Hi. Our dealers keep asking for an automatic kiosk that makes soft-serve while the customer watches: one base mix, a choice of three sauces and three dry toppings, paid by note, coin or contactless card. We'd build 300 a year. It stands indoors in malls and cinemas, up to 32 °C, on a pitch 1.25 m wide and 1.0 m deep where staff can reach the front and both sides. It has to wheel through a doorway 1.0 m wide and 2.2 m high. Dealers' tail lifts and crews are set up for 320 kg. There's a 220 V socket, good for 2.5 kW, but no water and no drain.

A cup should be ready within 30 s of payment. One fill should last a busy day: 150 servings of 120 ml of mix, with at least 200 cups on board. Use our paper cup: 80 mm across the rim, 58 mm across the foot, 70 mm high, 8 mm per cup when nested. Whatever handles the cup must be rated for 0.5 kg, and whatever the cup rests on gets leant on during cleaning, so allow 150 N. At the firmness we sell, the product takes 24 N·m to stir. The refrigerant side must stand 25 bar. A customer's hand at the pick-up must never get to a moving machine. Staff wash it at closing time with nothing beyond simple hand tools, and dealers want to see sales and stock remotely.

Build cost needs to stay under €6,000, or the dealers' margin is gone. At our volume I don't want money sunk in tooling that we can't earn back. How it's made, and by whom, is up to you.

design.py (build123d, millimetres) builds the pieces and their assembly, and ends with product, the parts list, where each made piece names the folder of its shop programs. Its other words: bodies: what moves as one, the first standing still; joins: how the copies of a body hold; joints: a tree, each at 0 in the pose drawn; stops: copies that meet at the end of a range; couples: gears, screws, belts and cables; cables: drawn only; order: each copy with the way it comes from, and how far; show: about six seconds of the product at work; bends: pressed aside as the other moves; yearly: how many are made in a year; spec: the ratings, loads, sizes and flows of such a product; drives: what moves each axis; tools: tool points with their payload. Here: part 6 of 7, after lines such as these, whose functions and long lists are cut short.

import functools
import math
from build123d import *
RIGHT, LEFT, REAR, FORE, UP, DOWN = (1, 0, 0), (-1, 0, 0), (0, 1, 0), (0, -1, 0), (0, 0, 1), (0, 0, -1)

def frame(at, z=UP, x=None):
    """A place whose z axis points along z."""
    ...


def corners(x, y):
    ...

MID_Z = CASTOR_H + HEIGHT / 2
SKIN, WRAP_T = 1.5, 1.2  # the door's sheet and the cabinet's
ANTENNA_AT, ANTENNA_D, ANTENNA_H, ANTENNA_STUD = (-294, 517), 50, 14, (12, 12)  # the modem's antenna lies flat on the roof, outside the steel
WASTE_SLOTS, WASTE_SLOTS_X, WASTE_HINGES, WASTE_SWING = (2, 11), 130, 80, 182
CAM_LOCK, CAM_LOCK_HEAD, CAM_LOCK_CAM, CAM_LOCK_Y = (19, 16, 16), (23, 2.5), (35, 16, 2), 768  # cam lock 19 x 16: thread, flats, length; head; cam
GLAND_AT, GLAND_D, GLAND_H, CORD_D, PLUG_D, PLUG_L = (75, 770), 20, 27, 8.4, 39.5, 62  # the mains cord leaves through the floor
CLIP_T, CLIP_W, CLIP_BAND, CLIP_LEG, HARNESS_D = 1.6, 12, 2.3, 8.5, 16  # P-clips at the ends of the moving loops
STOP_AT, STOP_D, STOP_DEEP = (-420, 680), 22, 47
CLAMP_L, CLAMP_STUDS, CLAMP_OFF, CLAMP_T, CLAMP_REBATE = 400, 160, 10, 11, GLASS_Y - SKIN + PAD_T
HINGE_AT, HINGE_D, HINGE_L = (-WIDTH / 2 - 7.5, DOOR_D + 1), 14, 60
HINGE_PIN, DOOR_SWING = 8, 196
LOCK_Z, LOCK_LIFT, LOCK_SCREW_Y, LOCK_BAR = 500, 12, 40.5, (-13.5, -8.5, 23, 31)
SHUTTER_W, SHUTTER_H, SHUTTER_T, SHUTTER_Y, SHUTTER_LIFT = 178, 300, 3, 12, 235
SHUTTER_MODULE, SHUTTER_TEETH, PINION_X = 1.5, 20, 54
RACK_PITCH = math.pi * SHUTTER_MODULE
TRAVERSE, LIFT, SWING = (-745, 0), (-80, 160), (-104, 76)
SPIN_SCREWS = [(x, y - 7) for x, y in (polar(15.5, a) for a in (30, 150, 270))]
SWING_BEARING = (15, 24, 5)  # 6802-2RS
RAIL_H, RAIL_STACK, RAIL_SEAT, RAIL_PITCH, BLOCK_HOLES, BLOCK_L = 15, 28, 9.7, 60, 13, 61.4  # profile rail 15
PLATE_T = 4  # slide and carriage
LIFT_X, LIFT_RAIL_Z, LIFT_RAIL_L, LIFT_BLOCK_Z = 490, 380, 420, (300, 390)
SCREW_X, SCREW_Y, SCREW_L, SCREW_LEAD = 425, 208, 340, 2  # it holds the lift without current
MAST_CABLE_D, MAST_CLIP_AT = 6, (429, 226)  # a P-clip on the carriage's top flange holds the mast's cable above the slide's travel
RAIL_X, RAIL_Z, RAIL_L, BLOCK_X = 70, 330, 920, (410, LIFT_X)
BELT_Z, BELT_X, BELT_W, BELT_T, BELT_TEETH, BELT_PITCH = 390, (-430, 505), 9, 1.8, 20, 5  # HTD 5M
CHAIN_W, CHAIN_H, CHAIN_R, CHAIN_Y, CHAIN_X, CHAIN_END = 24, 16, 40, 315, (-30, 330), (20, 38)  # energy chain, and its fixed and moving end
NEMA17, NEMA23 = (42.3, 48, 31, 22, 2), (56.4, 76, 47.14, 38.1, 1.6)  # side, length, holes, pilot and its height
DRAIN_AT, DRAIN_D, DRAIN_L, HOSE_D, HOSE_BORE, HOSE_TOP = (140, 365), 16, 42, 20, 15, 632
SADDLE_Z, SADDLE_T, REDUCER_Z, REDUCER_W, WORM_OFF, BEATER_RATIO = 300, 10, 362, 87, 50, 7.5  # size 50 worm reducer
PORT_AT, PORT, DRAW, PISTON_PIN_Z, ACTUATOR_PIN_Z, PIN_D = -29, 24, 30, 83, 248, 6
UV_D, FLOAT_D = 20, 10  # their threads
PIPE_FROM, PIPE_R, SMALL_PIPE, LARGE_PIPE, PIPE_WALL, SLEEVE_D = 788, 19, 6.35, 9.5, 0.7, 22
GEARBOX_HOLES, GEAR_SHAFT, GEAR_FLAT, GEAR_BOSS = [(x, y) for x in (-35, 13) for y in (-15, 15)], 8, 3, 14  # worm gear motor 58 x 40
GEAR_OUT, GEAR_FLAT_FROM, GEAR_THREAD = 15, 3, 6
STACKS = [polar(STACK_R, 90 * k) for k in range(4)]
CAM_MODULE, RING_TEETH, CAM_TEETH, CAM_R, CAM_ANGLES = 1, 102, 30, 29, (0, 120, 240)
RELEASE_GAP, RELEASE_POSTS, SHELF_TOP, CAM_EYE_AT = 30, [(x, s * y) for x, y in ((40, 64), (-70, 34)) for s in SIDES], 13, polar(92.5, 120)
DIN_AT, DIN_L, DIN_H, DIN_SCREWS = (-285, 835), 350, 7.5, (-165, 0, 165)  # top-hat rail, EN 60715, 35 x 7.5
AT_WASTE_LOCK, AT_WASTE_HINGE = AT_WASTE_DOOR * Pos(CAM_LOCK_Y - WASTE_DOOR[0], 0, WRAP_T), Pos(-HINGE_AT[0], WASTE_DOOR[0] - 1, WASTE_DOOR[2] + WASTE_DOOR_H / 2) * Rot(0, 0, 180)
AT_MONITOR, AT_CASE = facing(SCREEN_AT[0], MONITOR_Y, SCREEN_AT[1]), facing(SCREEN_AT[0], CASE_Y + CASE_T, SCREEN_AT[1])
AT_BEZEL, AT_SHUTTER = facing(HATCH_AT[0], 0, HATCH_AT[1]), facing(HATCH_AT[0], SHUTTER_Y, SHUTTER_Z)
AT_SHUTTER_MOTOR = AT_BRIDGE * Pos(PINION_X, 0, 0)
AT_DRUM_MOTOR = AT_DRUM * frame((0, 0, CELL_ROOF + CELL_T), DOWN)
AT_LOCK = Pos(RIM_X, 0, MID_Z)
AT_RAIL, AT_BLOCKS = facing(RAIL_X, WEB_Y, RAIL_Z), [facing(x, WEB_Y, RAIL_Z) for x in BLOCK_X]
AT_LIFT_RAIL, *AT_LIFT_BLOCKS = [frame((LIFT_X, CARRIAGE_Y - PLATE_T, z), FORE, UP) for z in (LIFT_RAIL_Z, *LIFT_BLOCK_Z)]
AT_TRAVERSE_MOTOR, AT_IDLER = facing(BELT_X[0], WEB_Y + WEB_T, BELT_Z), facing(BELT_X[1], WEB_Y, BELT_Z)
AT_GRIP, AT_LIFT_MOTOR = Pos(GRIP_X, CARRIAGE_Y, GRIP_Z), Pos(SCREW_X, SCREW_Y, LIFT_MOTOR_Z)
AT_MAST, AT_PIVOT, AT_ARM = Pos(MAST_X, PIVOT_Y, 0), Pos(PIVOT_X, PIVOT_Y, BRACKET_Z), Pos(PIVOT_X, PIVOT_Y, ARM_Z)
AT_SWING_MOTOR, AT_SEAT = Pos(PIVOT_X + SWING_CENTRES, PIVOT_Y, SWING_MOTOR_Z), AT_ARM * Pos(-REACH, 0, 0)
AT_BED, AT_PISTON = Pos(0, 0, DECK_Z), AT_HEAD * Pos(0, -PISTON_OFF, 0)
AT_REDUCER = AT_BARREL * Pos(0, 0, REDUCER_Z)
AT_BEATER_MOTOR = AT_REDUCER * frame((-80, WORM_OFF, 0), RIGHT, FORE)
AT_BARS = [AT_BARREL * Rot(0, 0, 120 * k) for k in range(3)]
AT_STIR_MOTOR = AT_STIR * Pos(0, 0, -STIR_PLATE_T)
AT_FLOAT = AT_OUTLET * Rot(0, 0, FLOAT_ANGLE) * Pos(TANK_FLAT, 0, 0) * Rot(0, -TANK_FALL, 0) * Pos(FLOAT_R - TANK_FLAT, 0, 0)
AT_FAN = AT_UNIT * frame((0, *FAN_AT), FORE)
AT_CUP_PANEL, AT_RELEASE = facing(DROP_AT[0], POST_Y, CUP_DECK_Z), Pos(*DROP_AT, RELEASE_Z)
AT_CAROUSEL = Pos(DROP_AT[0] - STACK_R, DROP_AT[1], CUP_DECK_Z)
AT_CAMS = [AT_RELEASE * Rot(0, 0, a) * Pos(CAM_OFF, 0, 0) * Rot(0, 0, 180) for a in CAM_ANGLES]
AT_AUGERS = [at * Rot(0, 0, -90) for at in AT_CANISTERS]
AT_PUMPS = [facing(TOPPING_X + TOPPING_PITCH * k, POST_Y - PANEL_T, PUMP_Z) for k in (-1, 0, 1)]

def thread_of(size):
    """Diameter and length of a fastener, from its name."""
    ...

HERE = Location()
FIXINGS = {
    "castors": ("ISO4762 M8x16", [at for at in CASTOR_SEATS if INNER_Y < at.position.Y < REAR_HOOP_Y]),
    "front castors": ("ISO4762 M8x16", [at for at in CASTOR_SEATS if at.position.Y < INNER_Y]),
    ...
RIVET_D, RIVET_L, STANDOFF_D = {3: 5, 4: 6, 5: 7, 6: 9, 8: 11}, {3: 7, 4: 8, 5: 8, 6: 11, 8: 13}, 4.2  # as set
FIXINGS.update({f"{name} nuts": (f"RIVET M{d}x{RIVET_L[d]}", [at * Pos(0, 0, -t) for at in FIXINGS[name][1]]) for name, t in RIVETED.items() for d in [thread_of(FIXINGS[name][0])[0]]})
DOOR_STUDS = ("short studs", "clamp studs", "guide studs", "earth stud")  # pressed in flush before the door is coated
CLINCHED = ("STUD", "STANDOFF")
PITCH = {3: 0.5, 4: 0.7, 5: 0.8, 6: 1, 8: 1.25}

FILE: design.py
# ---- The product
KINDS = {"ISO7380": "Button screw", "ISO4762": "Cap screw", "ISO4017": "Hex screw", "ISO10642": "Countersunk screw", "ISO4026": "Set screw", "ISO4032": "Nut",
         "ISO7040": "Lock nut", "ISO7089": "Washer", "ROD": "Stud", "STUD": "Clinch stud", "RIVET": "Rivet nut", "STANDOFF": "Board post", "sensor": "Sensor"}
WHITE, GREEN, DARK_GREEN, CHAMBER = "#f4f4f6 paint", "#b4d6b0 paint", "#7f9a82 paint", "#8a9a8c paint"
STEEL, SHEET, STAINLESS, ALUMINIUM, ACETAL = "mild steel S235", "steel DC01", "stainless steel 304", "aluminium 6061-T6", "acetal (POM)"


def label(size):
    kind, _, thread = size.rpartition(" ")
    return f"{KINDS[kind]} {thread}"


def each(name, last, first=1):
    return [f"{name}-{k}" for k in range(first, last + 1)]


def one(*names):
    return [f"{name}-1" for name in names]


def fixed(*names):
    """The copies of these fastenings."""
    found, count = {}, {}
    for name, (size, places) in FIXINGS.items():
        found[name] = each(label(size), count.get(size, 0) + len(places), count.get(size, 0) + 1)
        count[size] = count.get(size, 0) + len(places)
    return [copy for name in names for copy in found[name]]


def made(material, finish, *names, **more):
    return {name: {"folder": name.lower().replace(" ", "_"), "material": material, "finish": finish, **more} for name in names}


def bought(what, material, finish, grams, *threads, **more):
    return {"bought": what, "material": material, "finish": finish, "grams": grams, **({"threads": [t for some in threads for t in some]} if threads else {}), **more}


def threads(d, z0, z1, points=((0, 0),), male=False, pitch=None):
    return [{"male": male, "d": d, "pitch": pitch or PITCH[d], "from": [x, y, z0], "to": [x, y, z1]} for x, y in points]


def threads_for(place, *names):
    """The tapped holes that these fastenings have in the bought part at place."""
    listed = []
    for size, places in (FIXINGS[name] for name in names):
        d, length = thread_of(size)
        listed += [{"male": False, "d": d, "pitch": PITCH[d], "from": point(place.inverse() * at), "to": point(place.inverse() * at, z=-length - 3)} for at in places]
    return listed


def point(place, x=0, y=0, z=0):
    return [round(v, 3) for v in (place * Pos(x, y, z)).position]


def axis_of(place):
    return [round(v, 6) for v in Plane(place).z_dir]


def fastener(size):
    kind, (d, length) = size.rpartition(" ")[0], thread_of(size)
    if kind == "STUD":
        return {"bought": size, "finish": WHITE}
    if kind == "RIVET":
        return bought(f"flush rivet nut M{d}, knurled, {RIVET_D[d]} x {length:g}", "steel", "zinc steel", round((RIVET_D[d] ** 2 - d * d) * length / 160, 1), threads(d, 0, -length))
    if kind == "sensor":
        what = {4: "light beam sensor", 5: "inductive sensor (sensing distance 1.5)", 6: "NTC temperature probe", 8: "diffuse photoelectric sensor with settable range"}[d]
        return bought(f"{what} M{d}, thread {length:g} long, 24 V", STAINLESS, "nickel", round(d * d * (length + 10) / 250, 1), threads(d, 0, -length, male=True, pitch=min(PITCH[d], 1)))
    return {"bought": size}


def gear_motor(name, rpm, torque):
    what = f"self-locking worm gear motor 58 x 40, 24 V 0.6 A, {rpm} rpm, {torque} N m"
    return {name: bought(what, "zinc alloy", "zinc", 390, threads(4, 0, -GEAR_THREAD, GEARBOX_HOLES)), f"{name} shaft": bought(what, "steel", "steel", 11)}


def set_screw_hole(bore, hub, hub_l):
    return [{"male": False, "d": 4, "pitch": PITCH[4], "from": [0, hub / 2, hub_l / 2], "to": [0, bore / 2, hub_l / 2]}]


CASTOR, HINGE, LOCK = "levelling castor, wheel 63, 250 kg", "weld-on lift-off hinge 14 x 60 with leaves, its pin locked by a set screw, 60 kg a pair", "three-point hook lock with key cylinder"
MONITOR, STOP, IDLER = "32 inch open-frame touch monitor 12 V 45 W", "emergency stop button 22 mm, twist release, 2 NC", "idler pulley 30 on ball bearings, with its sleeve"
TRAVERSE_MOTOR, SWING_MOTOR = "stepper motor NEMA 23 x 76, 1.9 N m, 2.8 A", "stepper motor NEMA 17 x 48, 0.55 N m, 2 A"
LIFT_MOTOR, SPIN_MOTOR = "lead screw stepper motor NEMA 17 x 48, 0.55 N m, 2 A, Tr8 x 2, 340 long", "spur gear motor 37 mm, 24 V 60 rpm, 0.5 N m"
BEATER_DRIVE, ACTUATOR = "worm reducer size 50, 7.5:1, output flange, square hollow shaft 13, with induction motor 0.55 kW 230 V 1400 rpm", "linear actuator 24 V, 400 N, 20 mm/s, stroke 30, with end switches"
CONDENSING, PUMP = "condensing unit R449A, 1050 W at -10 C, inverter compressor 230 V, EC fan motor 24 V 24 W IP54, filter drier in the liquid line", "peristaltic pump with gear motor 24 V 6 W, 100 rpm, 0.3 N m"
WASTE_LOCK = "cam lock 19 x 16, 2 keys, keyed alike"
FLOAT, UV = "float switch M10 with NTC probe, 24 V", "UV-C LED lamp 24 V 3 W, M20"
NEMA17_HOLES = threads(3, 0, -4.5, corners(NEMA17[2] / 2, NEMA17[2] / 2))
PIECES = {
    **made(SHEET, WHITE, "Cabinet left", "Cabinet right", inside=CHAMBER),
    **made(SHEET, WHITE, "Door skin", "Door pull", "Screen case", "Computer tray", "Cash box", "Cash box side", "Waste door"),
    **made(SHEET, WHITE, "Rear panel", inside=CHAMBER),
    **made(STEEL, WHITE, "Door rim", "Door stiffener", "Window frame"),
    **made(STEEL, GREEN, "Front hoop", "Keeper", "Mast", "Bracket plate", "Motor pot", "Lift slide"),
    **made(STEEL, CHAMBER, "Rear hoop", "Sill", "Post", "Side rail", "Beam", "Rear beam", "Upper beam", "Waste catch"),
    **made("structural steel S355", GREEN, "Keeper pin"),
    **made(SHEET, CHAMBER, "Base deck", "Freezer deck", "Shelf", "Cup panel", "Topping panel", "Bottle rack", "Duct cheek", "Duct roof", "Partition", "Waste stand"),
    **made(SHEET, GREEN, "Liner", "Drip cover", "Bracket cover", "Bracket cheek", "Arm floor", "Arm front", "Arm back", "Arm yoke", "Arm lid"),
    **made(STAINLESS, GREEN, "Basin", "Basin end", "Pedestal", "Drain"),
    **made(SHEET, DARK_GREEN, "Louvred panel"),
    **made(SHEET, "zinc steel", "Shutter bridge", "Chain trough", "Chain arm"),
    **made(STEEL, "zinc steel", "Web", "Web brace", "Carriage"),
    **made("galvanised steel DX51D", "galvanised steel", "Electrical tray", "Pipe rail"),
    **made("aluminium 5052-H32", "#8fbf2f paint", "Shutter"),
    **made("aluminium 5052-H32", "aluminium", "Cell plate", "Cell roof", "Cell sill"),
    **made("aluminium 6063-T6", "aluminium", "Glass clamp", "Glass bead"),
    **made(ALUMINIUM, "aluminium", "Belt grip", "Grip cap", "Swing hub", "Outer spacer", "Inner spacer", "Release plate"),
    **made(ALUMINIUM, GREEN, "Pot cap"),
    **made("stainless steel 303", "stainless steel", "Swing shaft"),
    **made(STAINLESS, "stainless steel", "Freezer bed", "Bed dam", "Bed drain", "Tank cheek", "Barrel flange", "Actuator lug", "Barrel", "Barrel helix", "Jacket", "Jacket ring", "Gas socket",
           "End cover", "Saddle", "Feed pipe", "Beater shaft", "Spider", "Scraper bar", "Beater flight", "Tank base", "Tank casing", "Tank bowl", "Spigot", "Air tube", "Stir plate",
           "Standpipe", "Stir shaft", "Coupling", "Paddle", "Tank lid", "Funnel back", "Funnel", "Lower star", "Upper star", "Star hub", "Star spindle", "Drum", "Drum top", "Drum hub"),
    **made("copper", "copper", "Gas pipe", "Tank coil", "Liquid pipe", "Hot gas pipe", "Suction pipe"),
    **made(ACETAL, "white plastic", "Shutter guide", "Rack", "Pinion", "Cup seat", "Seat well", "Scraper", "Pusher", "Head", "Piston", "Nozzle", "Stir bush", "Ring gear", "Auger", "Sauce nozzle"),
    **made("PA12", "white plastic", "Drive cam", "Cup cam"),
    **made("acrylic", "#f6f6f8 plastic", "Screen trim", "Hatch bezel"),
    **made("acrylic", "clear", "Cup tube", "Canister back", "Canister trough", "Canister front", "Canister lid", "Spout", "Sensor pane"),
    **made("stainless spring steel 301", "stainless steel", "Flap", flexible=True),
    **made("FR4", "green", "Motion board", "Freezer board"),
    **{label(size): fastener(size) for size, _ in FIXINGS.values()},
    "Drive pin": {"bought": "ISO2338 6x28", "material": STAINLESS},
    "Stop pin": {"bought": "ISO2338 5x12"},
    "Lift bearing inner": {"bought": "BEARING 688"},
    "Lift bearing outer": {"bought": "BEARING 688"},
    "Swing bearing inner": {"bought": "BEARING 6802"},
    "Swing bearing outer": {"bought": "BEARING 6802"},
    "Seat bearing inner": {"bought": "BEARING 6804"},
    "Seat bearing outer": {"bought": "BEARING 6804"},
    "Head O-ring": {"bought": "ORING 89.69x5.33", "material": "rubber NBR"},
    "Piston O-ring": {"bought": "ORING 27.2x3.53", "material": "rubber NBR"},
    "Spigot O-ring": {"bought": "ORING 15x2", "material": "rubber NBR"},
    "Castor": bought(CASTOR, "aluminium", "#e6e6e4 paint", 850),
    "Castor wheel": bought(CASTOR, "PA6", "black plastic", 110),
    "Castor foot": bought(CASTOR, "PA6", "black plastic", 140),
    "Lower hinge": bought(HINGE, STEEL, "black paint", 60),
    "Upper hinge": bought(HINGE, STEEL, "black paint", 45),
    "Hinge screw": bought(HINGE, "steel", "zinc steel", 0.3),
    "Lock": bought(LOCK, "steel", "zinc steel", 850),
    "Lock bar": bought(LOCK, "steel", "zinc steel", 380),
    "Cam lock": bought(WASTE_LOCK, "zinc alloy", "chrome", 17.6, threads(CAM_LOCK[0], 0, -CAM_LOCK[2], male=True, pitch=1)),
    "Cam lock plug": bought(WASTE_LOCK, "zinc alloy", "zinc steel", 14.5, threads_for(AT_WASTE_LOCK, "lock cam")),
    "Lock cam": bought("flat cam 35 for cam locks, square hole 7", "steel", "zinc steel", 9),
    "Cam lock nut": bought("panel nut M19 x 1", "steel", "zinc steel", 3.2, threads(CAM_LOCK[0], -WRAP_T, -WRAP_T - 3, pitch=1)),
    "Waste can": bought("wide-mouth waste canister 25 litres", "HDPE", "white plastic", 1100),
    "Level sensor": bought("ultrasonic level sensor 24 V", "PBT", "black plastic", 25),
    "Air filter": bought("washable filter screen 320 x 260 on a frame of magnet strip", "PVC and ferrite magnet", "white plastic", 70),
    "Slot brush": bought("self-adhesive brush strip, nylon bristles 33", "PA6", "grey plastic", 70, flexible=True),
    "Door seal": bought("self-adhesive foam seal 10 x 3", "foam", "black", 30),
    "Thin grommet": bought("cable grommet for a hole of 40 in sheet 1", "rubber EPDM", "black rubber", 3),
    "Grommet": bought("cable grommet for a hole of 40 in sheet 2", "rubber EPDM", "black rubber", 4),
    "Small grommet": bought("cable grommet for a hole of 10 in sheet 3", "rubber EPDM", "black rubber", 0.4),
    "Plug block": bought("connector block with keyed plugs, 20 poles, 5 A", "PA6", "grey plastic", 45),
    "Door switch": bought("safety door switch with plunger, 2 NO (closed while the plunger is in), 10 A 30 V DC", "PA6", "black plastic", 60),
    "Stop button": bought(STOP, "PA6", "red plastic", 55, threads(STOP_D, 0, -14, male=True, pitch=1.5)),
    "Stop button nut": bought("panel nut M22 x 1.5", "PA6", "black plastic", 3, threads(STOP_D, 0, 5, pitch=1.5)),
    "Main switch": bought("rotary main switch 22 mm, 2 poles 20 A 250 V", "PA6", "black plastic", 70, threads(STOP_D, 0, 12, male=True, pitch=1.5)),
    "Main switch nut": bought("panel nut M22 x 1.5", "PA6", "black plastic", 3, threads(STOP_D, 0, 5, pitch=1.5)),
    "Mains plug": bought("earthed mains plug 16 A 250 V, moulded on 2 m of cord 3 x 1.5 mm2", "PVC", "black plastic", 264),  # the cord is drawn short, and the earth contacts are left off
    "Cord gland": bought("cable gland M20 x 1.5 with strain relief, for cords of 6 to 12", "PA6", "black plastic", 11, threads(GLAND_D, 0, -8, male=True, pitch=1.5)),
    "Cord gland nut": bought("panel nut M20 x 1.5", "PA6", "black plastic", 2, threads(GLAND_D, 0, 5, pitch=1.5)),
    "Cord grommet": bought("cable grommet for a hole of 40 in sheet 3", "rubber EPDM", "black rubber", 5),
    "Harness clip": bought(f"cushioned P-clip for a bundle of {HARNESS_D}, M5", "steel", "zinc steel", 7),
    "Cable clip": bought(f"cushioned P-clip for a cable of {MAST_CABLE_D}, M5", "steel", "zinc steel", 4),
    "Pipe clip": bought(f"cushioned P-clip for a pipe of {SMALL_PIPE}, M5", "steel", "zinc steel", 4),
    "Sleeve clip": bought(f"half saddle clip for a pipe of {SLEEVE_D}, M5", "steel", "zinc steel", 9),
    "Pipe sleeve": bought("closed-cell pipe insulation, bore 10, wall 6", "foam", "black", 25),
    "Energy chain end": bought(f"energy chain {CHAIN_W} x {CHAIN_H}, bend radius {CHAIN_R}, 530 long, with two end brackets", "PA6-GF30", "black plastic", 45),  # its links are drawn among the cables
    "Drain hose": bought(f"silicone hose {HOSE_D} x {HOSE_BORE}", "silicone", "#e8e4dc plastic", 60),
    "Bed hose": bought(f"silicone hose {HOSE_D} x {HOSE_BORE}", "silicone", "#e8e4dc plastic", 100),
    "Hose clip": bought("worm-drive hose clip 12 to 22, band 9", STAINLESS, "stainless steel", 12),
    "Glass": bought("tempered glass 6 mm, cut and drilled to order", "glass", "clear", 12200),
    "Glazing tape": bought("acrylic foam glazing tape 12 x 1", "foam", "white", 35),
    "Glazing strip": bought(f"self-adhesive glazing strip, angle 11.5 x 7, {CLAMP_L} long", "rubber EPDM", "black rubber", 10),
    "Bead strip": bought(f"self-adhesive glazing strip 9 x 1.2, {CLAMP_L} long", "rubber EPDM", "black rubber", 5),
    "Glass bush": bought("shoulder washer for glass, bore 6.4, for a hole of 10", "PA6", "white plastic", 0.5),
    "Monitor": bought(MONITOR, "steel", "#c9cbcc paint", 8600, threads_for(AT_MONITOR, "monitor", "case left", "case right")),
    "Display": bought(MONITOR, "glass", "#dfe9d8 plastic", 2400),
    "Computer": bought("fanless Android computer 12 V 15 W", "aluminium", "black anodised aluminium", 650),
    "Light bar": bought("LED light bar 12 V 5 W", "aluminium", "white plastic", 60),
    "Note acceptor": bought("note acceptor with stacker, MDB, 24 V 10 W", "ABS", "#37383a plastic", 1150),
    "Coin acceptor": bought("coin acceptor, RS232, 12 V 1 W", "zinc alloy", "#f2f2f2 paint", 330),
    "Card reader": bought("contactless card reader, MDB, 24 V 6 W", "PC", "#37383a plastic", 300),
    "Coin changer": bought("coin changer, four tubes, MDB, 24 V 15 W", "PC", "grey plastic", 2100),  # it sorts and stores coins; the door has no cup, so no change is paid out
    "MDB interface": bought("MDB master with USB port, 24 V 2 A", "ABS", "black plastic", 120),
    "Speaker": bought("speaker 50 mm, 8 ohm 3 W", "steel", "black paint", 65),
    **gear_motor("Shutter motor", 100, 0.65), **gear_motor("Stir motor", 30, 1.8), **gear_motor("Carousel motor", 10, 3.5),
    **gear_motor("Cam motor", 60, 1), **gear_motor("Auger motor", 60, 1), **gear_motor("Drum motor", 30, 1.8),
    "Traverse rail": bought(f"profile rail 15, {RAIL_L} long", "bearing steel", "ground steel", 1330),
    "Lift rail": bought(f"profile rail 15, {LIFT_RAIL_L} long", "bearing steel", "ground steel", 605),
    "Rail block": bought("ball block for profile rail 15, 11.4 kN", "bearing steel", "ground steel", 180, threads(4, RAIL_STACK, RAIL_STACK - 5, corners(BLOCK_HOLES, BLOCK_HOLES))),
    "Traverse motor": bought(TRAVERSE_MOTOR, "steel", "black paint", 780),
    "Traverse rotor": bought(TRAVERSE_MOTOR, "steel", "steel", 320),
    "Traverse pulley": bought("timing pulley HTD 5M, 20 teeth, bore 8", "aluminium", "aluminium", 34, set_screw_hole(8, 24, 8)),
    "Idler": bought(IDLER, "aluminium", "aluminium", 30),
    "Idler bush": bought(IDLER, "steel", "steel", 18),
    "Traverse belt": bought("timing belt HTD 5M, 9 wide, 1970 long", "rubber", "black rubber", 65, flexible=True),
    "Buffer": bought("rubber buffer 20 x 15, stud M6 x 18", "rubber", "black rubber", 12, threads(6, 0, -18, male=True)),
    "Stop dog": bought("round standoff 10 x 24, stud M4", "steel", "zinc steel", 15, threads(4, 0, -PLATE_T, male=True)),
    "Lift motor": bought(LIFT_MOTOR, "steel", "black paint", 280, NEMA17_HOLES),
    "Lift screw": bought(LIFT_MOTOR, STAINLESS, "rolled steel", 205),
    "Lift nut": bought(LIFT_MOTOR, "brass", "brass", 14),
    "Swing motor": bought(SWING_MOTOR, "steel", "black paint", 280, NEMA17_HOLES),
    "Swing rotor": bought(SWING_MOTOR, "steel", "steel", 95),
    "Swing pulley": bought("timing pulley GT2, 60 teeth, bore 15", "aluminium", "aluminium", 30, set_screw_hole(SWING_BEARING[0], 26, 7)),
    "Swing pinion": bought("timing pulley GT2, 20 teeth, bore 5", "aluminium", "aluminium", 6, set_screw_hole(5, 15, 7)),
    "Swing belt": bought("timing belt GT2, 6 wide, 210 long", "rubber", "black rubber", 2, flexible=True),
    "Motor spacer": bought("spacer sleeve 6 x 3.2 x 22", "aluminium", "aluminium", 1.2),
    "Spin motor": bought(SPIN_MOTOR, "steel", "nickel", 190, threads(3, 0, -3.5, SPIN_SCREWS)),
    "Spin shaft": bought(SPIN_MOTOR, "steel", "steel", 8),
    "Cup sensor": bought("diffuse photoelectric sensor 24 V on a swivel foot", "PBT", "black plastic", 15),
    "Barrel foam": bought("two-part insulating resin, poured and foamed", "polyurethane resin", "#e8d9a0 plastic", 100),
    "Tank foam": bought("two-part insulating resin, poured and foamed", "polyurethane resin", "#e8d9a0 plastic", 300),
    "Beater bush": bought("plain bearing 16 x 20 x 10, food-grade polymer", "PTFE", "white plastic", 2),
    "Shaft seal": bought("V-ring seal VA-16 for a shaft of 16, 5.5 wide free and 4.5 fitted, food-grade FKM", "rubber FKM", "black rubber", 2),
    "Reducer": bought(BEATER_DRIVE, "aluminium", "#3a62a8 paint", 2600, threads_for(AT_REDUCER, "reducer")),
    "Worm wheel": bought(BEATER_DRIVE, "bronze", "bronze", 1100),
    "Beater motor": bought(BEATER_DRIVE, "aluminium", "#3a62a8 paint", 6200),
    "Beater rotor": bought(BEATER_DRIVE, "steel", "steel", 3400),
    "Hand nut": bought("star knob 40, M8 through", "PA6", "black plastic", 28, threads(8, 0, 26)),
    "Actuator": bought(ACTUATOR, "aluminium", "aluminium", 480),
    "Actuator rod": bought(ACTUATOR, STAINLESS, "chrome", 110),
    "Piston pin": bought("clevis pin 6 x 37 with groove", STAINLESS, "stainless steel", 9),
    "Pin clip": {"bought": "DIN6799 5"},
    "Float seal": bought("flat seal 20 x 10 x 1.5, food grade", "silicone", "white", 0.4),
    "Float switch": bought(FLOAT, STAINLESS, "stainless steel", 35, threads(FLOAT_D, 0, -16, male=True, pitch=1.5)),
    "Float switch nut": bought("panel nut M10", STAINLESS, "stainless steel", 3, threads(FLOAT_D, 0, 5, pitch=1.5)),
    "Lid knob": bought("mushroom knob 32, M6", "PA6", "black plastic", 14, threads(6, 0, 12)),
    "UV lamp": bought(UV, "aluminium", "aluminium", 55, threads(UV_D, 0, -12, male=True, pitch=1.5)),
    "UV lamp nut": bought("panel nut M20 x 1.5", STAINLESS, "stainless steel", 10, threads(UV_D, 0, 5, pitch=1.5)),
    "Condenser": bought(CONDENSING, "aluminium and copper", "#55585a paint", 10500),
    "Compressor": bought(CONDENSING, "steel", "black paint", 13200),
    "Fan": bought(CONDENSING, "aluminium", "aluminium", 300),
    "Valve set": bought("insulated refrigerant valve set: two expansion valves, three solenoid valves 24 V 8 W, evaporator pressure regulator", "brass", "#303030 plastic", 2600, threads_for(HERE, "valves")),
    "Release post": bought("hexagon standoff M4 x 30, tapped through", "steel", "zinc steel", 7, threads(4, 0, RELEASE_GAP)),
    "Cup stack": bought("stack of 60 paper cups 80 x 70", "card", "white", 360, prop=True),
    "Pump": bought(PUMP, "PA6", "#3f7fc4 plastic", 210),
    "Pump rotor": bought(PUMP, "PA6", "white plastic", 15),
    "Sauce bottle": bought("sauce bottle 1.2 litres", "PP", "#e9e4da plastic", 70),
    "DIN rail": bought(f"top-hat rail EN 60715, 35 x 7.5, {DIN_L} long", "steel", "zinc steel", 130),
    "Breaker": bought("residual-current breaker with overload, 2 poles, C16, 30 mA", "PA6", "white plastic", 220),
    "Mains filter": bought("mains filter 16 A 250 V", "steel", "tin", 300),
    "Contactor": bought("contactor 4 poles 18 A, coil 24 V", "PA6", "dark grey plastic", 380),
    "Terminals": bought("terminal blocks 4 mm2, row of seven, with earth terminals", "PA6", "grey plastic", 90),
    "Supply 24 V": bought("power supply 230 V to 24 V 10 A, 240 W", "aluminium", "aluminium", 1000),
    "Supply 12 V": bought("power supply 230 V to 12 V 10 A, 120 W", "aluminium", "aluminium", 600),
    "Modem": bought("4G and Wi-Fi router 12 V 4 W", "aluminium", "black paint", 220),
    "Antenna": bought("4G and Wi-Fi puck antenna 50 x 14, stud M12 x 1, IP67, two leads RG174 1.5 m with SMA plugs", "ASA", "white plastic", 80,
                      threads(ANTENNA_STUD[0], 0, -ANTENNA_STUD[1], male=True, pitch=1)),
    "Antenna nut": bought("panel nut M12 x 1", "brass", "nickel", 4, threads(ANTENNA_STUD[0], 0, 5, pitch=1)),
    "Stepper driver": bought("stepper driver 24 V, 4.2 A peak", "aluminium", "black paint", 230),
    "Beater inverter": bought("frequency inverter 230 V 0.75 kW", "PC", "dark grey plastic", 900),
    "Compressor inverter": bought("compressor inverter 230 V 1 kW", "PC", "dark grey plastic", 750),
    "Earth lug": bought("ring terminal M5, 2.5 mm2", "copper", "tin", 2),
    "Serrated washer": bought("serrated lock washer DIN 6798 A 5.3", "steel", "zinc steel", 0.3),
}

THREE = (1, 2, 3)
DOOR = one("Door rim", "Door skin", "Door stiffener", "Window frame", "Door pull", "Door seal", "Glazing tape", "Glass", "Monitor", "Display", "Screen case", "Screen trim", "Computer tray",
           "Computer", "Light bar", "Note acceptor", "Coin acceptor", "Card reader", "Coin changer", "MDB interface", "Cash box", "Lock", "Hatch bezel", "Shutter bridge", "Shutter motor",
           "Cell plate", "Cell roof", "Cell sill", "Drum motor")
DOOR += each("Upper hinge", 4) + each("Hinge screw", 4) + each("Glass clamp", 3) + each("Glass bead", 3) + each("Speaker", 2) + each("Cash box side", 2) + each("Shutter guide", 2)
DOOR += each("Glazing strip", 3) + each("Bead strip", 3) + each("Glass bush", 8) + ["Harness clip-2", "Earth lug-4", "Serrated washer-4", "Door switch-2", "Plug block-2"]
DOOR += fixed("short studs", "unit nuts", "cash nuts", "clamp studs", "clamp nuts", "guide studs", "guide nuts", "bridge nuts", "monitor", "case left", "case right", "computer",
              "computer nuts", "bezel", "bezel nuts", "shutter motor", "lock", "lock nuts", "shutter eyes", "beam right", "beam left", "earth stud", "door earth nut", "door clip", "door clip nuts",
              "cell nuts", "guard switch", "drum motor", "drum eye", "door block", "beads", "beads nuts")
BODIES = {
    "cabinet": [],
    "door": DOOR,
    "waste door": one("Waste door", "Cam lock", "Cam lock nut") + each("Upper hinge", 6, 5) + each("Hinge screw", 6, 5),
    "waste lock": one("Cam lock plug", "Lock cam") + fixed("lock cam"),
    "drum": one("Drum motor shaft", "Drum hub", "Drum top", "Drum") + fixed("drum hub"),
    "lock bar": one("Lock bar"),
    "shutter": one("Shutter", "Rack") + fixed("rack"),
    "pinion": one("Pinion", "Shutter motor shaft"),
    "traverse rotor": one("Traverse rotor", "Traverse pulley") + fixed("traverse pulley"),
    "idler": one("Idler"),
    "carriage": each("Stop dog", 3) + one("Carriage", "Belt grip", "Grip cap", "Lift rail", "Lift motor", "Lift bearing outer", "Plug block", "Chain arm", "Cable clip") + each("Rail block", 2)
    + ["Energy chain end-2"] + fixed("carriage", "grip", "grip cap", "lift rail", "lift motor", "lift eye", "plug block", "chain arm", "moving end", "mast clip"),
    "lift rotor": one("Lift screw", "Lift bearing inner"),
    "mast": one("Lift slide", "Lift nut", "Mast", "Bracket plate", "Bracket cover", "Bracket cheek", "Swing hub", "Stop pin", "Outer spacer", "Swing motor", "Swing belt") + each("Rail block", 4, 3)
    + each("Swing bearing outer", 2) + each("Motor spacer", 4) + ["Cable clip-2"] + fixed("slide", "slide clip", "lift nut", "lift nut nuts", "hub", "swing motor", "swing eye")
    + fixed("bracket front", "bracket rear", "bracket front nuts", "bracket rear nuts"),
    "swing rotor": one("Swing rotor", "Swing pinion") + fixed("swing pinion"),
    "arm": one("Swing shaft", "Inner spacer", "Swing pulley", "Arm floor", "Arm front", "Arm back", "Arm yoke", "Arm lid", "Motor pot", "Pot cap", "Spin motor", "Cup sensor", "Small grommet")
    + one("Seat well", "Seat bearing outer", "Sensor pane") + each("Swing bearing inner", 2) + fixed("swing pulley", "arm", "spin motor", "well", "cup eye", "arm front", "arm rear", "arm front nuts", "arm rear nuts"),
    "seat": one("Spin shaft", "Cup seat", "Seat bearing inner"),
    "piston": one("Piston", "Actuator rod", "Piston pin", "Pin clip") + each("Piston O-ring", 2),
    # The beater slides into the wheel's square and the scrapers float on their bars; they turn as one here
    "beater": one("Worm wheel", "Beater shaft", "Beater flight", "Pusher", "Drive pin", "Shaft seal") + each("Spider", 2) + each("Scraper bar", 3) + each("Scraper", 3),
    "beater rotor": one("Beater rotor"),
    "agitator": one("Stir motor shaft", "Stir shaft") + each("Coupling", 2) + each("Paddle", 2),
    "fan": one("Fan"),
    "carousel": one("Carousel motor shaft", "Star hub", "Lower star", "Upper star", "Star spindle") + each("Cup tube", 4),
    **{f"stack {k}": [f"Cup stack-{k}"] for k in THREE},
    "drive cam": one("Cam motor shaft", "Drive cam"),
    "ring gear": one("Ring gear"),
    **{f"cam {k}": [f"Cup cam-{k}"] for k in (1, 2)},
    **{f"auger {k}": [f"Auger motor shaft-{k}", f"Auger-{k}"] for k in THREE},
    **{f"pump {k}": [f"Pump rotor-{k}"] for k in THREE},
}


def join(how, first, *others):
    """Joins of first with each of the others; a name without a number is its first copy."""
    first, *others = [name if name.rpartition("-")[2].isdigit() else f"{name}-1" for name in (first, *others)]
    return [[first, other, how] for other in others]


def pairs(how, some, others):
    return [[a, b, how] for a, b in zip(some, others)]


SET_IN = {"Front hoop": ("keepers", "door switch", "hoop clip", "front castors"), "Rear hoop": ("rear panel", "rear castors"), "Upper beam-1": ("cup panel",), "Upper beam-2": ("topping panel",),
          "Rear beam": ("rail head",), "Liner": ("louvred panel", "pedestal"), "Base deck": ("drip cover", "web", "braces", "condenser"), "Freezer deck": ("bed",), "Shelf": ("bottle rack",),
          "Partition": ("level sensor", "rail foot"), "Pipe rail": ("pipe clips",), "Tank base": ("stir plate",), "Door rim": ("lock", "door clip", "beads"), "Computer tray": ("computer",),
          "Mast": ("bracket front", "bracket rear"), "Arm lid": ("arm front", "arm rear"), "Topping panel": ("funnel",),
          "Electrical tray": ("earth", "din rail", "modules")}  # the fastenings whose rivet nuts each piece has


def rivet_nuts(*pieces):
    return [f"{name} nuts" for piece in pieces for name in SET_IN[piece]]


JOINS = [
    *[j for side, k in (("left", 1), ("right", 2)) for j in join("weld", f"Cabinet {side}", "Front hoop", "Rear hoop", f"Sill-{k}", f"Post-{k}", "Liner", "Partition", "Freezer deck", "Shelf")],
    *[j for k in (1, 2) for j in join("weld", f"Sill-{k}", "Base deck", "Front hoop", "Rear hoop")
      + join("weld", f"Post-{k}", f"Side rail-{k}", f"Side rail-{k + 2}", "Beam", f"Upper beam-{k}", "Liner")
      + join("weld", f"Side rail-{k}", "Rear hoop", "Rear beam", "Freezer deck") + join("weld", f"Side rail-{k + 2}", "Rear hoop", "Beam-2", "Shelf")],
    *join("weld", "Cabinet left", "Cabinet right", *each("Lower hinge", 4)), *join("weld", "Cabinet right", *each("Lower hinge", 6, 5)), *join("weld", "Waste door", *each("Upper hinge", 6, 5)),
    *join("weld", "Freezer deck", "Beam", "Rear beam"), *join("weld", "Shelf", *each("Upper beam", 2), "Beam-2"), *join("weld", "Base deck", "Partition", "Waste stand"),
    *join("weld", "Cabinet left", "Duct roof", *each("Duct cheek", 2)), *join("weld", "Duct roof", *each("Duct cheek", 2)), *join("magnet", "Air filter", "Cabinet left"),
    *[j for piece in SET_IN for j in join("crimp", piece, *fixed(*rivet_nuts(piece)))], *join("press", "Electrical tray", *fixed("board posts")), *join("press", "Freezer deck", *fixed("tray studs")),
    *pairs("weld", each("Keeper pin", 3), each("Keeper", 3)), *join("weld", "Waste catch", "Rear hoop"), *pairs("glue", each("Slot brush", 2), one("Drip cover", "Liner")),
    *join("weld", "Basin", "Basin end-1", "Basin end-2", "Pedestal", "Drain"), *join("rests", "Waste can", "Waste stand"),
    *pairs("press", one("Drain hose", "Bed hose"), one("Drain", "Bed drain")), *pairs("clamp", each("Hose clip", 2), one("Drain hose", "Bed hose")),
    *join("weld", "Door rim", "Door skin", "Door pull", "Window frame", *each("Upper hinge", 4)),
    *join("weld", "Door skin", "Door stiffener", "Window frame"), *join("press", "Door skin", *fixed(*DOOR_STUDS)),
    *join("glue", "Glazing tape", "Door skin", "Glass"), *pairs("glue", each("Glazing strip", 3), each("Glass clamp", 3)), *join("glue", "Screen trim", "Screen case"),
    *join("weld", "Cash box", *each("Cash box side", 2)), *join("weld", "Bracket cover", "Bracket cheek"),
    *join("glue", "Door seal", "Door rim"), *pairs("glue", each("Bead strip", 3), each("Glass bead", 3)),
    *join("weld", "Cell plate", "Cell roof", "Cell sill"), *join("weld", "Cell roof", "Cell sill"), *join("weld", "Drum top", "Drum", "Drum hub"),
    *join("press", "Pinion", "Shutter motor shaft"),
    *join("weld", "Web", *each("Web brace", 2), "Chain trough"), *join("press", "Lift bearing outer", "Carriage"),
    *join("glue", "Lift bearing inner", "Lift screw"),  # with retaining compound
    *join("weld", "Mast", "Lift slide", "Bracket plate"), *join("press", "Stop pin", "Bracket plate"),
    *join("press", "Swing hub", "Swing bearing outer-1"), *join("press", "Swing shaft", *each("Swing bearing inner", 2)),
    *join("glue", "Swing hub", "Swing bearing outer-2"),  # with retaining compound, as the arm's load turns round this ring
    *join("weld", "Arm floor", "Arm front", "Arm back", "Arm yoke", "Motor pot"), *join("weld", "Arm front", "Arm back"),
    *join("press", "Pot cap", "Motor pot"), *join("press", "Seat bearing outer", "Seat well"), *join("glue", "Sensor pane", "Arm lid"),
    *join("rests", "Cup seat", "Seat bearing inner"),  # the flat of the motor's shaft only turns it
    *join("weld", "Barrel flange", "Freezer bed", "Barrel", "Jacket", *each("Actuator lug", 2)), *join("weld", "Freezer bed", *each("Bed dam", 2), "Bed drain", *each("Tank cheek", 2)),
    *join("weld", "Barrel", "Barrel helix", "Jacket ring", "End cover", "Feed pipe"), *join("weld", "Saddle", "End cover", "Freezer bed"),
    *join("weld", "Jacket", "Jacket ring", *each("Gas socket", 2)), *pairs("solder", each("Gas pipe", 2), each("Gas socket", 2)),  # brazed with a torch and silver alloy
    *join("glue", "Barrel foam", "Jacket"), *join("glue", "Tank foam", "Tank base"),  # the foam sticks to what it is poured against
    *join("press", "Beater bush", "Head"), *join("press", "Drive pin", "Beater shaft"), *join("weld", "Beater shaft", *each("Spider", 2)),
    *[j for k in THREE for j in join("weld", f"Scraper bar-{k}", *each("Spider", 2), "Beater flight")],
    *join("snap", "Pin clip", "Piston pin"),
    *join("weld", "Tank bowl", "Feed pipe", "Standpipe", "Tank casing"), *join("solder", "Tank coil", "Tank bowl"),  # tin solder, on the dry side; the welds in the mix are ground smooth
    *join("weld", "Tank base", "Tank casing", "Saddle", *each("Tank cheek", 2)), *join("weld", "Air tube", "Spigot"),
    *join("rests", "Spigot", "Feed pipe"), *join("rests", "Tank lid", "Tank bowl"), *join("press", "Stir bush", "Standpipe"),
    *join("weld", "Stir shaft", "Coupling-1"), *join("rests", "Coupling-2", "Stir shaft"), *join("weld", "Coupling-2", *each("Paddle", 2)),
    *join("solder", "Valve set", *each("Gas pipe", 2), "Tank coil", "Liquid pipe", "Hot gas pipe", "Suction pipe"),  # brazed with a torch
    *join("solder", "Compressor", "Liquid pipe", "Hot gas pipe", "Suction pipe"),  # brazed with a torch
    *join("glue", "Lower star", *each("Cup tube", 4)), *join("glue", "Upper star", *each("Cup tube", 4)), *join("weld", "Star hub", "Lower star"), *join("weld", "Star spindle", "Upper star"),
    *join("rests", "Star hub", "Carousel motor shaft"),  # on the flat of the shaft; it lifts off once the pivot screw is out
    *[j for k in THREE for j in join("glue", f"Canister trough-{k}", f"Canister back-{k}", f"Canister front-{k}") + join("glue", f"Spout-{k}", f"Canister front-{k}")
      + join("rests", f"Canister lid-{k}", f"Canister trough-{k}") + join("rests", f"Canister back-{k}", "Topping panel") + join("rests", f"Sauce bottle-{k}", "Shelf")],
    *join("weld", "Funnel", "Funnel back"),
    *join("snap", "DIN rail", "Breaker", "Mains filter", "Contactor", "Terminals", "Supply 24 V", "Supply 12 V", "Modem"),
]


def hinge(name, on, place, moves=None, **more):
    return {"name": name, "type": "hinge", "on": on, "moves": moves or name, "at": point(place), "axis": axis_of(place), **more}


def slide(name, on, place, axis, limits, moves=None, **more):
    return {"name": name, "type": "slide", "on": on, "moves": moves or name, "at": point(place), "axis": list(axis), "range": list(limits), **more}

# The castors stand on their feet, and their wheels and swivels have no joints
JOINTS = [
    slide("traverse", "cabinet", AT_BLOCKS[1], RIGHT, TRAVERSE, "carriage"),
    slide("lift", "carriage", AT_LIFT_BLOCKS[1], UP, LIFT, "mast"),
    hinge("swing", "mast", AT_PIVOT, "arm", range=list(SWING)),
    hinge("cup spin", "arm", AT_SEAT, "seat"),
    hinge("traverse rotor", "cabinet", AT_TRAVERSE_MOTOR), hinge("idler", "cabinet", AT_IDLER),
    hinge("lift rotor", "carriage", AT_LIFT_MOTOR), hinge("swing rotor", "mast", AT_SWING_MOTOR),
    slide("draw", "cabinet", AT_PISTON, UP, (0, DRAW), "piston"),
    hinge("beater", "cabinet", AT_REDUCER), hinge("beater rotor", "cabinet", AT_BEATER_MOTOR),
    hinge("agitator", "cabinet", AT_STIR_MOTOR), hinge("fan", "cabinet", AT_FAN), hinge("carousel", "cabinet", AT_CAROUSEL),
    *[slide(f"stack {k}", "carousel", AT_CAROUSEL * Pos(*STACKS[k]), UP, (0, 40), loose=True) for k in THREE],  # the tube over the cams is drawn empty; in use its stack drops onto them
    hinge("cup release", "cabinet", AT_CAMS[0], "drive cam"), hinge("ring gear", "cabinet", AT_RELEASE),
    *[hinge(f"cam {k}", "cabinet", AT_CAMS[k]) for k in (1, 2)],
    *[hinge(f"auger {k}", "cabinet", AT_AUGERS[k - 1]) for k in THREE],
    *[hinge(f"pump {k}", "cabinet", AT_PUMPS[k - 1]) for k in THREE],
    hinge("door", "cabinet", frame((*HINGE_AT, MID_Z), DOWN), range=[0, DOOR_SWING], after={"lock": LOCK_LIFT}),
    slide("lock", "door", AT_LOCK, UP, (0, LOCK_LIFT), "lock bar", holds_by="hand"),  # the key lifts the bar; with the key out, the cylinder holds it down
    slide("shutter", "door", AT_SHUTTER, UP, (0, SHUTTER_LIFT)), hinge("pinion", "door", AT_SHUTTER_MOTOR),
    hinge("drum", "door", AT_DRUM_MOTOR),
    hinge("waste door", "cabinet", AT_WASTE_HINGE * frame((0, 0, 0), DOWN), range=[0, WASTE_SWING], after={"waste lock": 90}),
    hinge("waste lock", "waste door", AT_WASTE_LOCK, range=[0, 90], holds_by=["Cam lock plug-1", "Cam lock-1"]),
]
COUPLES = [
    {"follows": "traverse rotor", "drive": "traverse", "ratio": 360 / (BELT_TEETH * BELT_PITCH), "between": ["Traverse pulley-1", "Belt grip-1"], "belt": "Traverse belt-1"},
    {"follows": "idler", "drive": "traverse rotor", "between": ["Idler-1", "Traverse pulley-1"], "belt": "Traverse belt-1"},
    {"follows": "lift rotor", "drive": "lift", "ratio": -360 / SCREW_LEAD, "between": ["Lift screw-1", "Lift nut-1"], "unit": True},
    {"follows": "swing rotor", "drive": "swing", "between": ["Swing pinion-1", "Swing pulley-1"], "belt": "Swing belt-1"},
    {"follows": "beater rotor", "drive": "beater", "ratio": BEATER_RATIO, "between": ["Beater rotor-1", "Worm wheel-1"], "unit": True},
    {"follows": "pinion", "drive": "shutter", "ratio": 360 / (RACK_PITCH * SHUTTER_TEETH), "between": ["Pinion-1", "Rack-1"]},
    {"follows": "ring gear", "drive": "cup release", "ratio": -CAM_TEETH / RING_TEETH, "between": ["Ring gear-1", "Drive cam-1"]},
    *[{"follows": f"cam {k}", "drive": "ring gear", "ratio": -RING_TEETH / CAM_TEETH, "between": [f"Cup cam-{k}", "Ring gear-1"]} for k in (1, 2)],
]


def drive(joint, fixed_part, moving_part, rated, peak, speed, copy=1):
    return {"joint": joint, "by": [f"{fixed_part}-{copy}", f"{moving_part}-{copy}"], "rated": rated, "peak": peak, "speed": speed}


DRIVES = [
    drive("traverse", "Traverse motor", "Traverse rotor", 75, 115, 350), drive("lift", "Lift motor", "Lift screw", 170, 260, 40),
    drive("swing", "Swing motor", "Swing rotor", 1.1, 1.5, 90), drive("cup spin", "Spin motor", "Spin shaft", 0.5, 1, 360),
    drive("draw", "Actuator", "Actuator rod", 400, 400, 20), drive("beater", "Beater motor", "Beater rotor", 24, 36, 1120),
    drive("shutter", "Shutter motor", "Shutter motor shaft", 43, 50, 150), drive("agitator", "Stir motor", "Stir motor shaft", 1.8, 3.6, 180),
    drive("carousel", "Carousel motor", "Carousel motor shaft", 3.5, 7, 60), drive("cup release", "Cam motor", "Cam motor shaft", 1, 2, 360),
    drive("fan", "Condenser", "Fan", 0.07, 0.1, 7800),
    drive("drum", "Drum motor", "Drum motor shaft", 1.8, 3.6, 180),
    *[drive(f"auger {k}", "Auger motor", "Auger motor shaft", 1, 2, 360, k) for k in THREE],
    *[drive(f"pump {k}", "Pump", "Pump rotor", 0.3, 0.6, 600, k) for k in THREE],
]


def put(way, travel, *names):
    return {"put": [name if name[0] == "@" or name.rpartition("-")[2].isdigit() else f"{name}-1" for name in names], "from": list(way), "travel": travel}


def first(*names):
    return {"put": put(UP, 0, *names)["put"]}


def via(moves, *names):
    return {**first(*names), "path": [list(move) for move in moves]}


def in_place(how, *names):
    return {**first(*names), "in_place": how}


def slid_on(pipe, *names):
    return {**first(*names), "along": one(pipe)[0]}


def in_turn(way, travel, *names):
    return [put(way, travel, name) for name in names]


def group(name, *steps):
    return {"group": name, "steps": [s for step in steps for s in (step if isinstance(step, list) else [step])]}


def fasten(*names):
    """A step for each of these fastenings and each way that it comes from."""
    steps = []
    for name in names:
        (size, places), ways = FIXINGS[name], {}
        for copy, at in zip(fixed(name), places):
            ways.setdefault(tuple(axis_of(at)), []).append(copy)
        steps += [put([-v for v in way] if size.startswith(CLINCHED) else way, (thread_of(size)[1] or 12) + 2, *copies) for way, copies in ways.items()]
    return steps


def canister(k):
    return group(f"canister {k}", first(f"Canister trough-{k}"), put(REAR, 20, f"Canister back-{k}"), put(FORE, 20, f"Canister front-{k}"), put(FORE, 30, f"Spout-{k}"),
                 put(FORE, 190, f"Auger-{k}"), put(FORE, 10, f"Flap-{k}"), put(FORE, 10, *fixed("flaps")[2 * k - 2:2 * k]), put(UP, 10, f"Canister lid-{k}"))


ORDER = group(
    "kiosk",
    # The welded cabinet
    first("Front hoop"), put(REAR, 50, *each("Sill", 2)), put(UP, 60, "Base deck"), put(UP, 80, "Waste stand"), put(UP, 380, "Partition"), put(REAR, 50, "Rear hoop"), put(FORE, 30, "Waste catch"),
    put(FORE, 40, *each("Side rail", 2)), put(LEFT, 40, "Post-1"), put(RIGHT, 40, "Post-2"), put(UP, 40, "Beam", "Rear beam"), put(UP, 40, "Freezer deck"), fasten("tray studs"),
    put(UP, 40, *each("Side rail", 4, 3)), put(UP, 40, *each("Upper beam", 2), "Beam-2"), put(UP, 400, "Shelf"), put(RIGHT, 1100, "Liner"),
    group("left half", first("Cabinet left"), put(RIGHT, 140, *each("Duct cheek", 2)), put(UP, 20, "Duct roof")), put(LEFT, 560, "@left half"), put(RIGHT, 560, "Cabinet right"),
    fasten(*rivet_nuts("Front hoop", "Rear hoop", "Upper beam-1", "Upper beam-2", "Rear beam", "Liner", "Base deck", "Partition", "Freezer deck", "Shelf")),
    put(DOWN, 20, *each("Castor", 4), *each("Castor wheel", 4), *each("Castor foot", 4)), fasten("castors", "front castors", "rear castors"),
    put(UP, 10, *each("Grommet", 6), *each("Thin grommet", 2)), put(FORE, 10, "Grommet-7"), put(UP, 20, "Level sensor"), fasten("level sensor"), put(LEFT, 10, "Air filter"),
    put(DOWN, 20, "Cord gland"), put(UP, 70, "Cord gland nut"), put(UP, 10, "Cord grommet"), put(RIGHT, 180, "Mains plug"),
    put(UP, 20, "Antenna"), via([(0, 0, -60), (0, 400, 0)], "Antenna nut"),
    in_turn(REAR, 10, "Serrated washer-3", "Earth lug-3"), fasten("cabinet earth", "cabinet earth nut"), put(RIGHT, 20, "Harness clip-1"), fasten("hoop clip"),
    # Electrics
    put(FORE, 60, "Stop button"), put(REAR, 420, "Stop button nut"), put(REAR, 460, "Main switch"), put(FORE, 40, "Main switch nut"),
    group("tray", first("Electrical tray"), fasten("board posts", *rivet_nuts("Electrical tray")), put(FORE, 20, "DIN rail"), fasten("din rail"),
          put(FORE, 20, "Modem", "Supply 12 V", "Supply 24 V", "Terminals", "Contactor", "Mains filter", "Breaker"), put(FORE, 10, "Serrated washer"),
          put(FORE, 20, *each("Stepper driver", 3), "Beater inverter", "Compressor inverter", "Earth lug"), fasten("modules", "earth"),
          put(FORE, 20, "Motion board", "Freezer board"), fasten("boards")),
    via([(0, 0, -40), (0, 400, 0)], "@tray"), fasten("tray nuts"), put(FORE, 450, "Louvred panel"), fasten("louvred panel"),
    # Freezer
    group("stirrer", first("Stir plate"), put(DOWN, 20, "Stir motor", "Stir motor shaft"), fasten("stir motor")),
    group("tank base", first("Tank base"), fasten(*rivet_nuts("Tank base"))),
    group("tank", first("Tank bowl"), put(UP, 270, "Standpipe"), put(DOWN, 160, "Tank coil"), put(UP, 270, "Float seal"),
          via([[20 * v for v in axis_of(AT_FLOAT)], (0, 0, 270)], "Float switch"), put([-v for v in axis_of(AT_FLOAT)], 20, "Float switch nut"),
          put(DOWN, 300, "Tank casing"), put(DOWN, 30, "@tank base")),
    group("bed", first("Freezer bed"), put(UP, 20, *each("Bed dam", 2)), put(DOWN, 30, "Bed drain")),
    group("freezer", first("Barrel"), put(FORE, 220, "Barrel helix"), put(REAR, 70, "Jacket ring"), put(FORE, 240, "Jacket"), put(FORE, 20, "Barrel flange"),
          put(FORE, 20, *each("Actuator lug", 2)), put(UP, 20, "Feed pipe"), put(LEFT, 20, *each("Gas socket", 2)), put(REAR, 20, "End cover"), put(REAR, 40, "Saddle"), put(DOWN, 20, "@bed"),
          put(LEFT, 20, *each("Gas pipe", 2)), via([(-10, 0, 0), (0, 0, 230)], "Valve set"), put(UP, 230, *each("Tank cheek", 2)), fasten("valves"), put(UP, 180, "@tank"),
          in_place("poured", "Tank foam"),  # the foam goes in after the last weld
          via([(0, 0, -20), (0, -300, 0)], "@stirrer"), via([(0, 0, -50), (0, -300, 0)], *fixed("stir plate")), in_place("poured", "Barrel foam"),
          via([(0, 10, 0), (0, 0, 3.5), (280, 0, 0)], "Reducer", "Worm wheel", "Beater motor", "Beater rotor"), fasten("head studs"),
          [via([(0, -21, 0), (0, 0, up), (-320, 0, 0)], *fixed("reducer")[k:k + 2]) for k, up in ((0, 15), (2, -15))]),
    via([(0, 0, 28), (0, -800, 0)], "@freezer"), via([(0, 0, 30), (0, 400, 0)], *fixed("bed")),
    group("stir shaft", first("Stir shaft"), put(DOWN, 20, "Coupling-1")), put(UP, 290, "@stir shaft"), put(UP, 60, "Stir bush"),
    group("paddle", first("Coupling-2"), put(REAR, 20, "Paddle-1"), put(FORE, 20, "Paddle-2")), put(UP, 260, "@paddle"),
    group("air tube", first("Spigot"), put(UP, 20, "Air tube"), put(DOWN, 20, "Spigot O-ring")), put(UP, 290, "@air tube"),
    group("lid", first("Tank lid"), put(UP, 20, "Lid knob", "UV lamp"), put(DOWN, 20, "UV lamp nut"), fasten("lid knob")), put(UP, 60, "@lid"),
    via([(0, 0, 3), (0, 450, 0)], "Condenser", "Compressor", "Fan"), via([(0, 0, 80), (170, 0, 0), (0, 450, 0)], *fixed("condenser")),
    group("pipe rail", first("Pipe rail"), fasten(*rivet_nuts("Pipe rail"))), put(REAR, 80, "@pipe rail"), fasten("rail foot", "rail head"),
    group("liquid line", first("Liquid pipe"), slid_on("Liquid pipe", *each("Pipe clip", 3))), group("hot gas line", first("Hot gas pipe"), slid_on("Hot gas pipe", *each("Pipe clip", 6, 4))),
    in_turn(REAR, 320, "@liquid line", "@hot gas line", "Suction pipe"), in_place("opened", "Pipe sleeve"),  # the sleeve is slit, and glued shut round the brazed pipe
    put(REAR, 40, *each("Sleeve clip", 3)), fasten("pipe clips"),
    group("beater", first("Beater shaft"), put(FORE, 280, "Spider-2"), put(FORE, 280, "Beater flight"), put(FORE, 170, "Spider-1"),
          [put(axis_of(at * frame((0, 0, 0), RIGHT)), 20, f"{name}-{k}") for name in ("Scraper bar", "Scraper") for k, at in zip(THREE, AT_BARS)],
          put(LEFT, 30, "Drive pin"), put(FORE, 160, "Pusher"), put(REAR, 100, "Shaft seal")),
    put(FORE, 400, "@beater"),
    group("piston", first("Piston"), put(UP, 150, "Piston O-ring-1"), put(UP, 100, "Piston O-ring-2")),
    group("head", first("Head"), put(REAR, 15, "Beater bush"), put(REAR, 10, "Head O-ring"), put(UP, 130, "@piston"), put(DOWN, 20, "Nozzle"), fasten("nozzle", "barrel probe"),
          put(UP, 40, "Actuator", "Actuator rod"), put(RIGHT, 45, "Piston pin"), put(UP, 15, "Pin clip")),
    put(FORE, 80, "@head"), put(FORE, 30, *each("Hand nut", 4)), fasten("actuator bolt", "actuator nut"),
    # Cups, toppings and sauces
    group("release", first("Release plate"), put(DOWN, 20, "Cam motor", "Cam motor shaft"), fasten("cam motor", "cam eye"), put(UP, 40, "Ring gear"),
          put(UP, 40, "Drive cam", *each("Cup cam", 2)), put(UP, 10, *each("Release post", 4)), fasten("posts below")),
    group("cup unit", first("Cup panel"), put(DOWN, 20, "Carousel motor", "Carousel motor shaft"), fasten("carousel motor", "carousel eye"), put(DOWN, 50, "@release"), fasten("posts above")),
    put(FORE, 480, "@cup unit"), fasten("cup panel"),
    group("upper star", first("Upper star"), put(UP, 20, "Star spindle")),
    group("carousel", first("Lower star"), put(DOWN, 20, "Star hub"), put(UP, 20, *each("Cup tube", 4)), put(UP, 20, "@upper star"), put(UP, 580, *each("Cup stack", 3))),
    via([(0, 0, 13), (0, -450, 0)], "@carousel"), put(FORE, 300, *fixed("pivot nut")), fasten("carousel pivot"),
    group("topping unit", first("Topping panel"), fasten(*rivet_nuts("Topping panel")), put(REAR, 20, *each("Auger motor", 3), *each("Auger motor shaft", 3)), fasten("auger motors"),
          put(FORE, 70, *each("Pump", 3), *each("Pump rotor", 3)), fasten("pumps"), put(DOWN, 10, "Sauce nozzle"), fasten("sauce nozzle")),
    put(FORE, 480, "@topping unit"), fasten("topping panel"),
    [canister(k) for k in THREE], [put(FORE, 400, f"@canister {k}") for k in THREE],
    group("funnel", first("Funnel back"), put(FORE, 20, "Funnel")), put(FORE, 250, "@funnel"), fasten("funnel"),
    via([(0, 0, 5), (0, 400, 0)], "Bottle rack"), fasten("bottle rack"), [via([(0, 0, 80), (0, 400, 0)], f"Sauce bottle-{k}") for k in THREE],
    # Cup carrier
    group("arm", first("Arm floor"), put(UP, 20, "Arm yoke"), in_turn(UP, 50, "Arm front", "Arm back"), put(DOWN, 10, "Motor pot"), put(UP, 10, "Small grommet"), put(DOWN, 110, "Spin motor", "Spin shaft"),
          fasten("spin motor"), put(UP, 50, "Seat well"), fasten("well"), put(UP, 40, "Seat bearing inner", "Seat bearing outer"), put(DOWN, 20, "Pot cap"), put(UP, 50, "Cup sensor"), fasten("cup eye")),
    group("arm lid", first("Arm lid"), fasten(*rivet_nuts("Arm lid")), put(UP, 10, "Sensor pane")),
    group("bracket cover", first("Bracket cover"), put(REAR, 10, "Bracket cheek")),
    group("swing motor", first("Swing motor", "Swing rotor"), put(UP, 30, "Swing pinion"), fasten("swing pinion"), put(UP, 10, *each("Motor spacer", 4))),
    group("swing shaft", first("Swing shaft"), put(DOWN, 60, "Swing bearing inner-2", "Swing bearing outer-2")),  # the shaft stands on its flange
    group("swing hub", first("Swing hub"), put(UP, 40, "Swing bearing inner-1", "Swing bearing outer-1"), put(UP, 40, "Outer spacer"),
          put(UP, 70, "@swing shaft")),  # a tube through the hub's lip backs the lower inner ring
    group("mast", first("Mast"), put(REAR, 10, "Lift slide"), put(UP, 10, "Bracket plate"), fasten(*rivet_nuts("Mast")), put(UP, 20, "Stop pin"), put(UP, 40, "@swing hub"), fasten("hub", "swing eye"),
          put(DOWN, 40, "Inner spacer"), put(DOWN, 30, "Swing pulley"), fasten("swing pulley"), put(DOWN, 30, "@swing motor"), fasten("swing motor"),
          in_place("wound", "Swing belt"),  # the belts are endless and are slipped over their pulleys
          put(LEFT, 170, "@bracket cover"), fasten("bracket front", "bracket rear"),
          put(UP, 50, "@arm"), fasten("arm"), put(UP, 30, "@arm lid"), fasten("arm front", "arm rear"), put(UP, 50, "Cup seat")),
    group("carriage", first("Carriage"), put(REAR, 10, "Stop dog-1", "Belt grip", "Plug block"), fasten("grip", "lift eye", "plug block")),
    group("chain arm", first("Chain arm"), put(DOWN, 10, "Energy chain end-2"), fasten("moving end")),
    group("carrier", first("Web"), put(REAR, 20, *each("Web brace", 2)), in_turn(UP, 20, "Chain trough", "Energy chain end"), fasten("fixed end"),
          put(FORE, 20, "Traverse rail", *each("Buffer", 2)), fasten("rail", "buffer nuts", "traverse eye"), put(RIGHT, 170, "Rail block-1"), put(RIGHT, 90, "Rail block-2"),
          put(REAR, 40, "Traverse motor", "Traverse rotor"), fasten("traverse motor"), put(FORE, 30, "Traverse pulley"), fasten("traverse pulley"),
          put(FORE, 20, "Idler", "Idler bush"), fasten("idler", "idler washer", "idler nut"), in_place("wound", "Traverse belt"),
          put(FORE, 40, "@carriage"), fasten("carriage"), via([(0, 0, 2), (-70, 0, 0), (0, -30, 0)], "Grip cap"), fasten("grip cap"), put(REAR, 80, "@chain arm"), fasten("chain arm"),
          put(FORE, 20, "Lift rail"), fasten("lift rail"), put(UP, 330, "Rail block-3"), put(UP, 240, "Rail block-4"), put(FORE, 30, *each("Stop dog", 3, 2)),
          put(DOWN, 360, "Lift motor", "Lift screw", "Lift nut"), fasten("lift motor"), put(UP, 20, "Lift bearing inner", "Lift bearing outer"),
          put(RIGHT, 160, "@mast"), fasten("slide", "lift nut", "lift nut nuts"), put(UP, 15, "Cable clip"), put(FORE, 15, "Cable clip-2"), fasten("mast clip", "slide clip")),
    via([(0, 0, 1), (-30, 0, 0), (0, -420, 0)], "@carrier"), fasten("web"), via([(0, 0, 350), (0, 500, 0)], *fixed("braces")),
    # Covers
    put(FORE, 200, "Drip cover"), fasten("drip cover"), put(UP, 30, *each("Slot brush", 2)),
    group("basin", first("Basin"), put(LEFT, 10, "Basin end-1"), put(RIGHT, 10, "Basin end-2"), put(DOWN, 30, "Drain"), put(DOWN, 30, "Pedestal"), put(DOWN, 30, "Hose clip")),
    via([(0, 0, 30), (0, -450, 0)], "@basin"), via([(0, 0, 130), (0, -450, 0)], *fixed("pedestal")), put(DOWN, 30, "Hose clip-2"),
    in_place("threaded", "Drain hose", "Bed hose"),
    group("waste door", first("Waste door"), put(RIGHT, 50, "Cam lock", "Cam lock plug"), put(LEFT, 30, "Cam lock nut")),
    put(RIGHT, 40, "@waste door"), put(RIGHT, 30, *each("Lower hinge", 6, 5), *each("Upper hinge", 6, 5), *each("Hinge screw", 6, 5)),
    [via([(-25, 0, 0), (0, 150, 0)], name) for name in ("Lock cam", *fixed("lock cam"))], via([(-2.5, 0, 0), (0, 400, 0)], "Waste can"),
    group("rear panel", first("Rear panel"), in_turn(FORE, 10, "Serrated washer-2", "Earth lug-2"), fasten("panel earth", "panel earth nut")), put(REAR, 50, "@rear panel"), fasten("rear panel"),
    [group(f"keeper {k}", first(f"Keeper-{k}"), put(RIGHT, 20, f"Keeper pin-{k}")) for k in THREE], put(LEFT, 30, "@keeper 1"), put(LEFT, 30, "@keeper 2"), put(LEFT, 30, "@keeper 3"),
    put(LEFT, 20, "Door switch"), fasten("keepers", "door switch"),
    # Door
    group("shutter", first("Shutter"), put(REAR, 10, "Rack"), fasten("rack"), put(RIGHT, 20, "Shutter guide-1"), put(LEFT, 20, "Shutter guide-2"), fasten("beam right", "beam left")),
    group("bridge", first("Shutter bridge"), put(REAR, 20, "Shutter motor", "Shutter motor shaft"), fasten("shutter motor", "shutter eyes"), put(FORE, 20, "Pinion"),
          put(REAR, 20, "Plug block-2"), fasten("door block")),
    group("drum", first("Drum top"), put(UP, 20, "Drum hub"), put(FORE, 70, "Drum")),
    group("cell", first("Cell plate"), in_turn(REAR, 20, "Cell sill", "Cell roof"), put(REAR, 100, "@drum"), put(UP, 20, "Drum motor", "Drum motor shaft"),
          fasten("drum motor", "drum eye", "drum hub"), put(FORE, 20, "Door switch-2"), fasten("guard switch")),
    group("computer tray", first("Computer tray"), fasten(*rivet_nuts("Computer tray"))),
    group("cash box", first("Cash box"), put(LEFT, 10, "Cash box side-1"), put(RIGHT, 10, "Cash box side-2")),
    group("screen", first("Monitor", "Display"), put(FORE, 50, "Screen case"), fasten("case left", "case right"), put(FORE, 10, "Screen trim")),
    [group(f"clamp {k}", first(f"Glass clamp-{k}"), put(FORE, 10, f"Glazing strip-{k}")) for k in THREE],
    [group(f"bead {k}", first(f"Glass bead-{k}"), put(FORE, 10, f"Bead strip-{k}")) for k in THREE],
